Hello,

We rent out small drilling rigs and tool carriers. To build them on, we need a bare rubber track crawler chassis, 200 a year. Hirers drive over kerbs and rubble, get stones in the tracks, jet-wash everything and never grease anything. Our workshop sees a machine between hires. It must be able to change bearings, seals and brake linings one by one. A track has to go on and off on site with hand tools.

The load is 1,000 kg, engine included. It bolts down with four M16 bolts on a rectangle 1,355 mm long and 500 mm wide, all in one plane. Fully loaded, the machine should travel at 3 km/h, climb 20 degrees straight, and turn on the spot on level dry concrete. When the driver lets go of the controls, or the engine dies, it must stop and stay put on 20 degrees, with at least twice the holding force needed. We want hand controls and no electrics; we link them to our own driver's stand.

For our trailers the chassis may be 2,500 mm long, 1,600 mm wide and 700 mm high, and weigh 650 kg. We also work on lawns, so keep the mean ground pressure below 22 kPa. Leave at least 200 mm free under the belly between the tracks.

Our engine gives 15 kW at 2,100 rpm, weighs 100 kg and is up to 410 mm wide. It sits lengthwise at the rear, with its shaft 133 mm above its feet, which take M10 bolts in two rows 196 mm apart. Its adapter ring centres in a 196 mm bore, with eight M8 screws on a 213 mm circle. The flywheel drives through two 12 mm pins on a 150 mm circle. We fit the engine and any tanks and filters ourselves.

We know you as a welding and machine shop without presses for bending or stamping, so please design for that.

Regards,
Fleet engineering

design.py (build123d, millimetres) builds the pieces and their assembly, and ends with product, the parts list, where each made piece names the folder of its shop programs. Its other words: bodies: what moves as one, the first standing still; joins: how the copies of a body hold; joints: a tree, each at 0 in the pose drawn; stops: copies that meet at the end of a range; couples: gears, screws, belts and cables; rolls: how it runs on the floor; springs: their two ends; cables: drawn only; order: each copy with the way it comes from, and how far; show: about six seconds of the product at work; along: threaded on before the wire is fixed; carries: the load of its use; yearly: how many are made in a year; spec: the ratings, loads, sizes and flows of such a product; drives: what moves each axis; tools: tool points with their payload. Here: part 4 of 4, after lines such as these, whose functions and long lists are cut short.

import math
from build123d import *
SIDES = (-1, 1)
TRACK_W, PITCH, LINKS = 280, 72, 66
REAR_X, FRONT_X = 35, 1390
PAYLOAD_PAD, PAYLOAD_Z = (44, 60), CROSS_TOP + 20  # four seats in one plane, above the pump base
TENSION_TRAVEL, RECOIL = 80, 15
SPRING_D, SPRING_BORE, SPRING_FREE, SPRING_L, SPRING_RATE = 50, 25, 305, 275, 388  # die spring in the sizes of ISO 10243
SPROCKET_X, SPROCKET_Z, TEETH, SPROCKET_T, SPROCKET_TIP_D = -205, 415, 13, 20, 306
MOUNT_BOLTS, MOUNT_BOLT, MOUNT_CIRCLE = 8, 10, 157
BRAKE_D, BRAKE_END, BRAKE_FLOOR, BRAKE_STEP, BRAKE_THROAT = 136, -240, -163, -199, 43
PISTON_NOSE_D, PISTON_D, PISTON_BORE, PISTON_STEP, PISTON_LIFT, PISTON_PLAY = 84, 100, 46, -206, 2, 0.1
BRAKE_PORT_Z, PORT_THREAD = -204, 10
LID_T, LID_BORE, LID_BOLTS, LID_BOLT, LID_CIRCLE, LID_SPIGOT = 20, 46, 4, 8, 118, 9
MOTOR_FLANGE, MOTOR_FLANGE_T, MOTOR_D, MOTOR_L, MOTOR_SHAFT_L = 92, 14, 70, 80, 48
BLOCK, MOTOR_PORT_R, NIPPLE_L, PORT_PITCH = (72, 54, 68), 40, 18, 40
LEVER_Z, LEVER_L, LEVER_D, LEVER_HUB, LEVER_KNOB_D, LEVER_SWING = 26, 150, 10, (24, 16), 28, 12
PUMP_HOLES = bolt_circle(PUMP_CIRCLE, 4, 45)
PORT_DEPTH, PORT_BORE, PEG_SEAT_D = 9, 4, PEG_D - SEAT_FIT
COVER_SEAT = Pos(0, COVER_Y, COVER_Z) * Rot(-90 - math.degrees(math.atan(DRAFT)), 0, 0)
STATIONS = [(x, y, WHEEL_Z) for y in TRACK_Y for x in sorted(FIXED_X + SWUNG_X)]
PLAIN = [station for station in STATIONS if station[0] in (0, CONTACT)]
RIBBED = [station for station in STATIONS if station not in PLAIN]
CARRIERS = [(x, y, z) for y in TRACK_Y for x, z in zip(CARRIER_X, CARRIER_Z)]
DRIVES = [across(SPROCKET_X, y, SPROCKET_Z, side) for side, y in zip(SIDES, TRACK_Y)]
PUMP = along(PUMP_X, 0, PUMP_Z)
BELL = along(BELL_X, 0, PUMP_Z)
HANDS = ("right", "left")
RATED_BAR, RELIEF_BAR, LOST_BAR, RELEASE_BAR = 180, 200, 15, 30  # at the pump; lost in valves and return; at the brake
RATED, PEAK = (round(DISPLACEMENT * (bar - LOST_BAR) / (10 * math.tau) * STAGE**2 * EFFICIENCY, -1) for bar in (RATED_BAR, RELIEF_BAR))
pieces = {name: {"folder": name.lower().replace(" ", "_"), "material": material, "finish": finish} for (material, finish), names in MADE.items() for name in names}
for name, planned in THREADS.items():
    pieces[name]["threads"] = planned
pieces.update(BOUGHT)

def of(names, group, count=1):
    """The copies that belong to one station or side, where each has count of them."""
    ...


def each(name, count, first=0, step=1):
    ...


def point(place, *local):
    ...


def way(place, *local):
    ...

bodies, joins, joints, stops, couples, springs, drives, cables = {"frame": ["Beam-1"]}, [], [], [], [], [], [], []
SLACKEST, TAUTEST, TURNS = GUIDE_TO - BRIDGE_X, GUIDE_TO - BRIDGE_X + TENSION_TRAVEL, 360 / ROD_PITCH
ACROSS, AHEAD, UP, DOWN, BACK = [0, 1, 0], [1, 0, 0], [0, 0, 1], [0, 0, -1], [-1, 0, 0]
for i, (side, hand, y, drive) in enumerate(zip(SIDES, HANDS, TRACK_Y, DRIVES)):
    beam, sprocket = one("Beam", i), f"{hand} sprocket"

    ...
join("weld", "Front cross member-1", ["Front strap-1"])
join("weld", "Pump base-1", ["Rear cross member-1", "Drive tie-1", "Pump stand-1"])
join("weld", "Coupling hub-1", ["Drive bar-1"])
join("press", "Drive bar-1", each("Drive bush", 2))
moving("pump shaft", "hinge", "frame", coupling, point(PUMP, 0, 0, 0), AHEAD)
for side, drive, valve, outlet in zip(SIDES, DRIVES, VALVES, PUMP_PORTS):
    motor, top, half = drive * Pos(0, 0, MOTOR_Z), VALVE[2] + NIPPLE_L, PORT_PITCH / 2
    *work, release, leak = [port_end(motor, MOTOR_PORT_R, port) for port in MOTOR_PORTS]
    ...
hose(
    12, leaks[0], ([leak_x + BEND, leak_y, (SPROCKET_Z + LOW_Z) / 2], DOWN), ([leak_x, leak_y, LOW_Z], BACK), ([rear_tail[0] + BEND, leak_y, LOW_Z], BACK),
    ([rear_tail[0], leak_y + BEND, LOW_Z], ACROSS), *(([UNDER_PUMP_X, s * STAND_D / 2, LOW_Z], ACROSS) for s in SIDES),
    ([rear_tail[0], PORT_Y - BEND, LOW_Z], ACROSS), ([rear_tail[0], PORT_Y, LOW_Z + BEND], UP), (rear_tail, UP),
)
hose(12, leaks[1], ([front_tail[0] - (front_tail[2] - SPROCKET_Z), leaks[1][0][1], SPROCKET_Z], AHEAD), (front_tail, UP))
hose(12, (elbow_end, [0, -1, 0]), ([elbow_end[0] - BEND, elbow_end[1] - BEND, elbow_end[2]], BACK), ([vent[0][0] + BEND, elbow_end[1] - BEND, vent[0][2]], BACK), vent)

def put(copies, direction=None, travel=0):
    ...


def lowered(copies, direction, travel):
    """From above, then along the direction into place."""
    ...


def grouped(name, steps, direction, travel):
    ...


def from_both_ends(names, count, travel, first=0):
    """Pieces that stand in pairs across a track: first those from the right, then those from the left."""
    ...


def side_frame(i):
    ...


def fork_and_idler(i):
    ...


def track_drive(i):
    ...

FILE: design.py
order = [
    put(["Rear cross member-1"]), *from_both_ends(["Cross cap"], 2, 20), put(of("Payload sleeve", 0, 2), UP, 80),
    *grouped("right side", side_frame(0), [0, -1, 0], 80),
    *grouped("front member", [put(["Front cross member-1"]), put(of("Payload sleeve", 1, 2), UP, 80)], UP, 100),
    *grouped("left side", side_frame(1), ACROSS, 80),
    put(each("Knee gusset", 2), DOWN, 80), put(each("Gusset", 2) + ["Front strap-1"], UP, 80), put(each("Rear pad", 2) + each("Front pad", 2), UP, 30),
    put(each("Drive bracket", 2), BACK, 30), put(each("Stiffener", 2) + ["Drive tie-1"], UP, 320), put(each("Valve shelf", 2), BACK, 60),
    put(each("Drive shelf", 2) + ["Pump base-1"], UP, 250), put(each("Port pillar", 2) + ["Pump stand-1"], UP, 50), put(each("Gusset", 4, 2), UP, 260),
    *from_both_ends(["Pivot bush", "Pivot O-ring"], 4, 40), put(each("Pivot sleeve", 2), ACROSS, 90),
]
for i, (side, hand) in enumerate(zip(SIDES, HANDS)):
    out, inward = [0, side, 0], [0, -side, 0]
    order += grouped(f"{hand} rocker", [put(of("Rocker plate", 2 * i)), put(of("Rocker boss", i, 2), DOWN, 50), put(of("Rocker plate", 2 * i + 1), UP, 60)], DOWN, 90)
    order += [put(of("Pivot bolt", i), out, 130), put(of("Pivot nut", i), inward, 30), put(of("Grease nipple", i), out, 20)]
for kind, stations in (("Wheel", STATIONS), ("Carrier", CARRIERS)):
    count = 2 * len(stations)
    bearings, seals = (
        [put(each(f"{kind} {first}", count, k, 2) + each(f"{kind} {second}", count, k, 2), [0, s, 0], 90) for k, s in enumerate(SIDES)]
        for first, second in (("bearing inner", "bearing outer"), ("seal", "seal runner"))
    )
    order += [bearings[0], put(each(f"{kind} axle", len(stations)), ACROSS, 170), bearings[1], *seals]
    for name, group in ((("Road wheel", RIBBED), ("End wheel", PLAIN)) if kind == "Wheel" else (("Carrier roller", CARRIERS),)):
        order += from_both_ends([name], 2 * len(group), 70)
    order += from_both_ends([f"{kind} washer", f"{kind} nut"], count, 40)

for i, (side, hand) in enumerate(zip(SIDES, HANDS)):
    out, inward = [0, side, 0], [0, -side, 0]
    order += [put(of(["Tension nut", "Check nut"], i), UP, 60)]
    order += grouped(f"{hand} fork", fork_and_idler(i), AHEAD, 520)
    order += grouped(f"{hand} drive", track_drive(i), out, 110)
    order += [lowered(of("Mounting screw", i, MOUNT_BOLTS), inward, 110), put(of("Brake nipple", i), BACK, 20)]
for i, (side, hand) in enumerate(zip(SIDES, HANDS)):
    order += [{"group": f"{hand} motor", "steps": [put(of(["Motor", "Motor shaft"], i)), put(of("Motor O-ring", i), [0, side, 0], MOTOR_SHAFT_L + 10)]}]
    order += [lowered([f"@{hand} motor"], [0, -side, 0], MOTOR_SHAFT_L + LID_BOLT + 2)]
    order += [put(of("Motor screw", i, 4), [0, -side, 0], MOTOR_L + BLOCK[2] + 20)]
    order += [put(of(["Valve", "Valve lever"], i), UP, 240), put(of("Valve screw", i, 2), UP, 240)]
order += [
    lowered(["Bell housing-1"], AHEAD, 10), put(["Bell cover-1"], UP, 20), put(each("Cover bolt", 2), way(BELL * COVER_SEAT, 0, 0, 1), 30),
    put(["Pump-1", "Pump shaft-1"], BACK, 110),
    *(put([nut], way(PUMP, math.copysign(1, x), 0, 0), 80) for nut, (x, _) in zip(each("Pump nut", 4), PUMP_HOLES)),
    put(each("Pump washer", 4), AHEAD, 120), put(each("Pump screw", 4), AHEAD, 150),
    *grouped("coupling", [put(["Coupling hub-1"]), put(["Drive bar-1"], AHEAD, 30), put(each("Drive bush", 2), AHEAD, 30)], AHEAD, 110),
    put(["Coupling washer-1"], AHEAD, 60), put(["Coupling screw-1"], AHEAD, 80),
    *grouped("ports", [put(["Port bar-1"]), put(each("Port fitting", 2) + ["Vent fitting-1"], UP, 40), put(["Port elbow-1"], DOWN, 20)], UP, 60), put(each("Port bar screw", 2), UP, 40),
    {"put": each("Track", 2), "in_place": "wound"},  # an endless track is hung on the sprocket and levered over the slackened idler
]


def brake_line(hand, drive):
    """From the nipple's mouth to the room at the piston's step."""
    start, room = point(drive, 1 - BRAKE_D / 2 - NIPPLE_L, 0, BRAKE_PORT_Z), point(drive, (PISTON_D + PISTON_NOSE_D) / 4, 0, (BRAKE_STEP + PISTON_STEP) / 2)
    return {"of": "oil", "bar": RELEASE_BAR, "in": start, "out": room, "open": {f"{hand} brake": PISTON_LIFT}, "bore": PORT_BORE - 1}


def on_both(joint, value):
    return {f"{hand} {joint}": value for hand in HANDS}


def travel(turns, seconds, rocked, pumped):
    """Drives until the sprockets and the pump have made so many turns."""
    move = {**on_both("sprocket", 360 * turns), **on_both("rocker", rocked), "pump shaft": 360 * pumped, "roll": turns * TEETH * PITCH}
    return {"move": move, "seconds": seconds, "steady": True}


product = {
    "name": "Rubber track crawler chassis",
    "yearly": 200,
    "pieces": pieces,
    "bodies": bodies,
    "joins": joins,
    "joints": joints,
    "stops": stops,
    "couples": couples,
    "springs": springs,
    "cables": cables,
    "drives": drives,
    "rolls": {"along": AHEAD, "wheels": []},  # it runs on its tracks, and no wheel touches the floor
    # The payload is bolted to both cross members, and its middle lies between them
    "tools": [{"on": "Front strap-1", "at": [(REAR_X + FRONT_X) / 2, 0, PAYLOAD_Z], "payload_kg": 1000}],
    "carries": [{"on": each("Front pad", 2) + each("Rear pad", 2), "newtons": 9810}],
    "order": order,
    "show": [
        {"move": {**on_both("tension", SLACKEST), **on_both("tension nut", -SLACKEST * TURNS)}, "seconds": 0.7},
        {"move": {**on_both("tension", 0), **on_both("tension nut", 0)}, "seconds": 0.7},
        {"move": {**on_both("lever", LEVER_SWING), **on_both("brake", PISTON_LIFT)}, "seconds": 0.2},
        travel(1, 1.3, 2, 4), travel(2, 1.3, -2, 8),
        {"move": on_both("lever", -LEVER_SWING), "seconds": 0.2},
        travel(0, 2.4, 0, 15),
        {"move": {**on_both("lever", 0), **on_both("brake", 0)}, "seconds": 0.2},
    ],
    "spec": {
        "grams": 520000,
        "loads": [{"joint": "right sprocket", "newton_metres": PEAK}, {"on": "Idler-1", "newtons": SPRING_RATE * (SPRING_FREE - SPRING_L + RECOIL), "way": BACK}],
        "flows": [brake_line(hand, drive) for hand, drive in zip(HANDS, DRIVES)],
    },
}
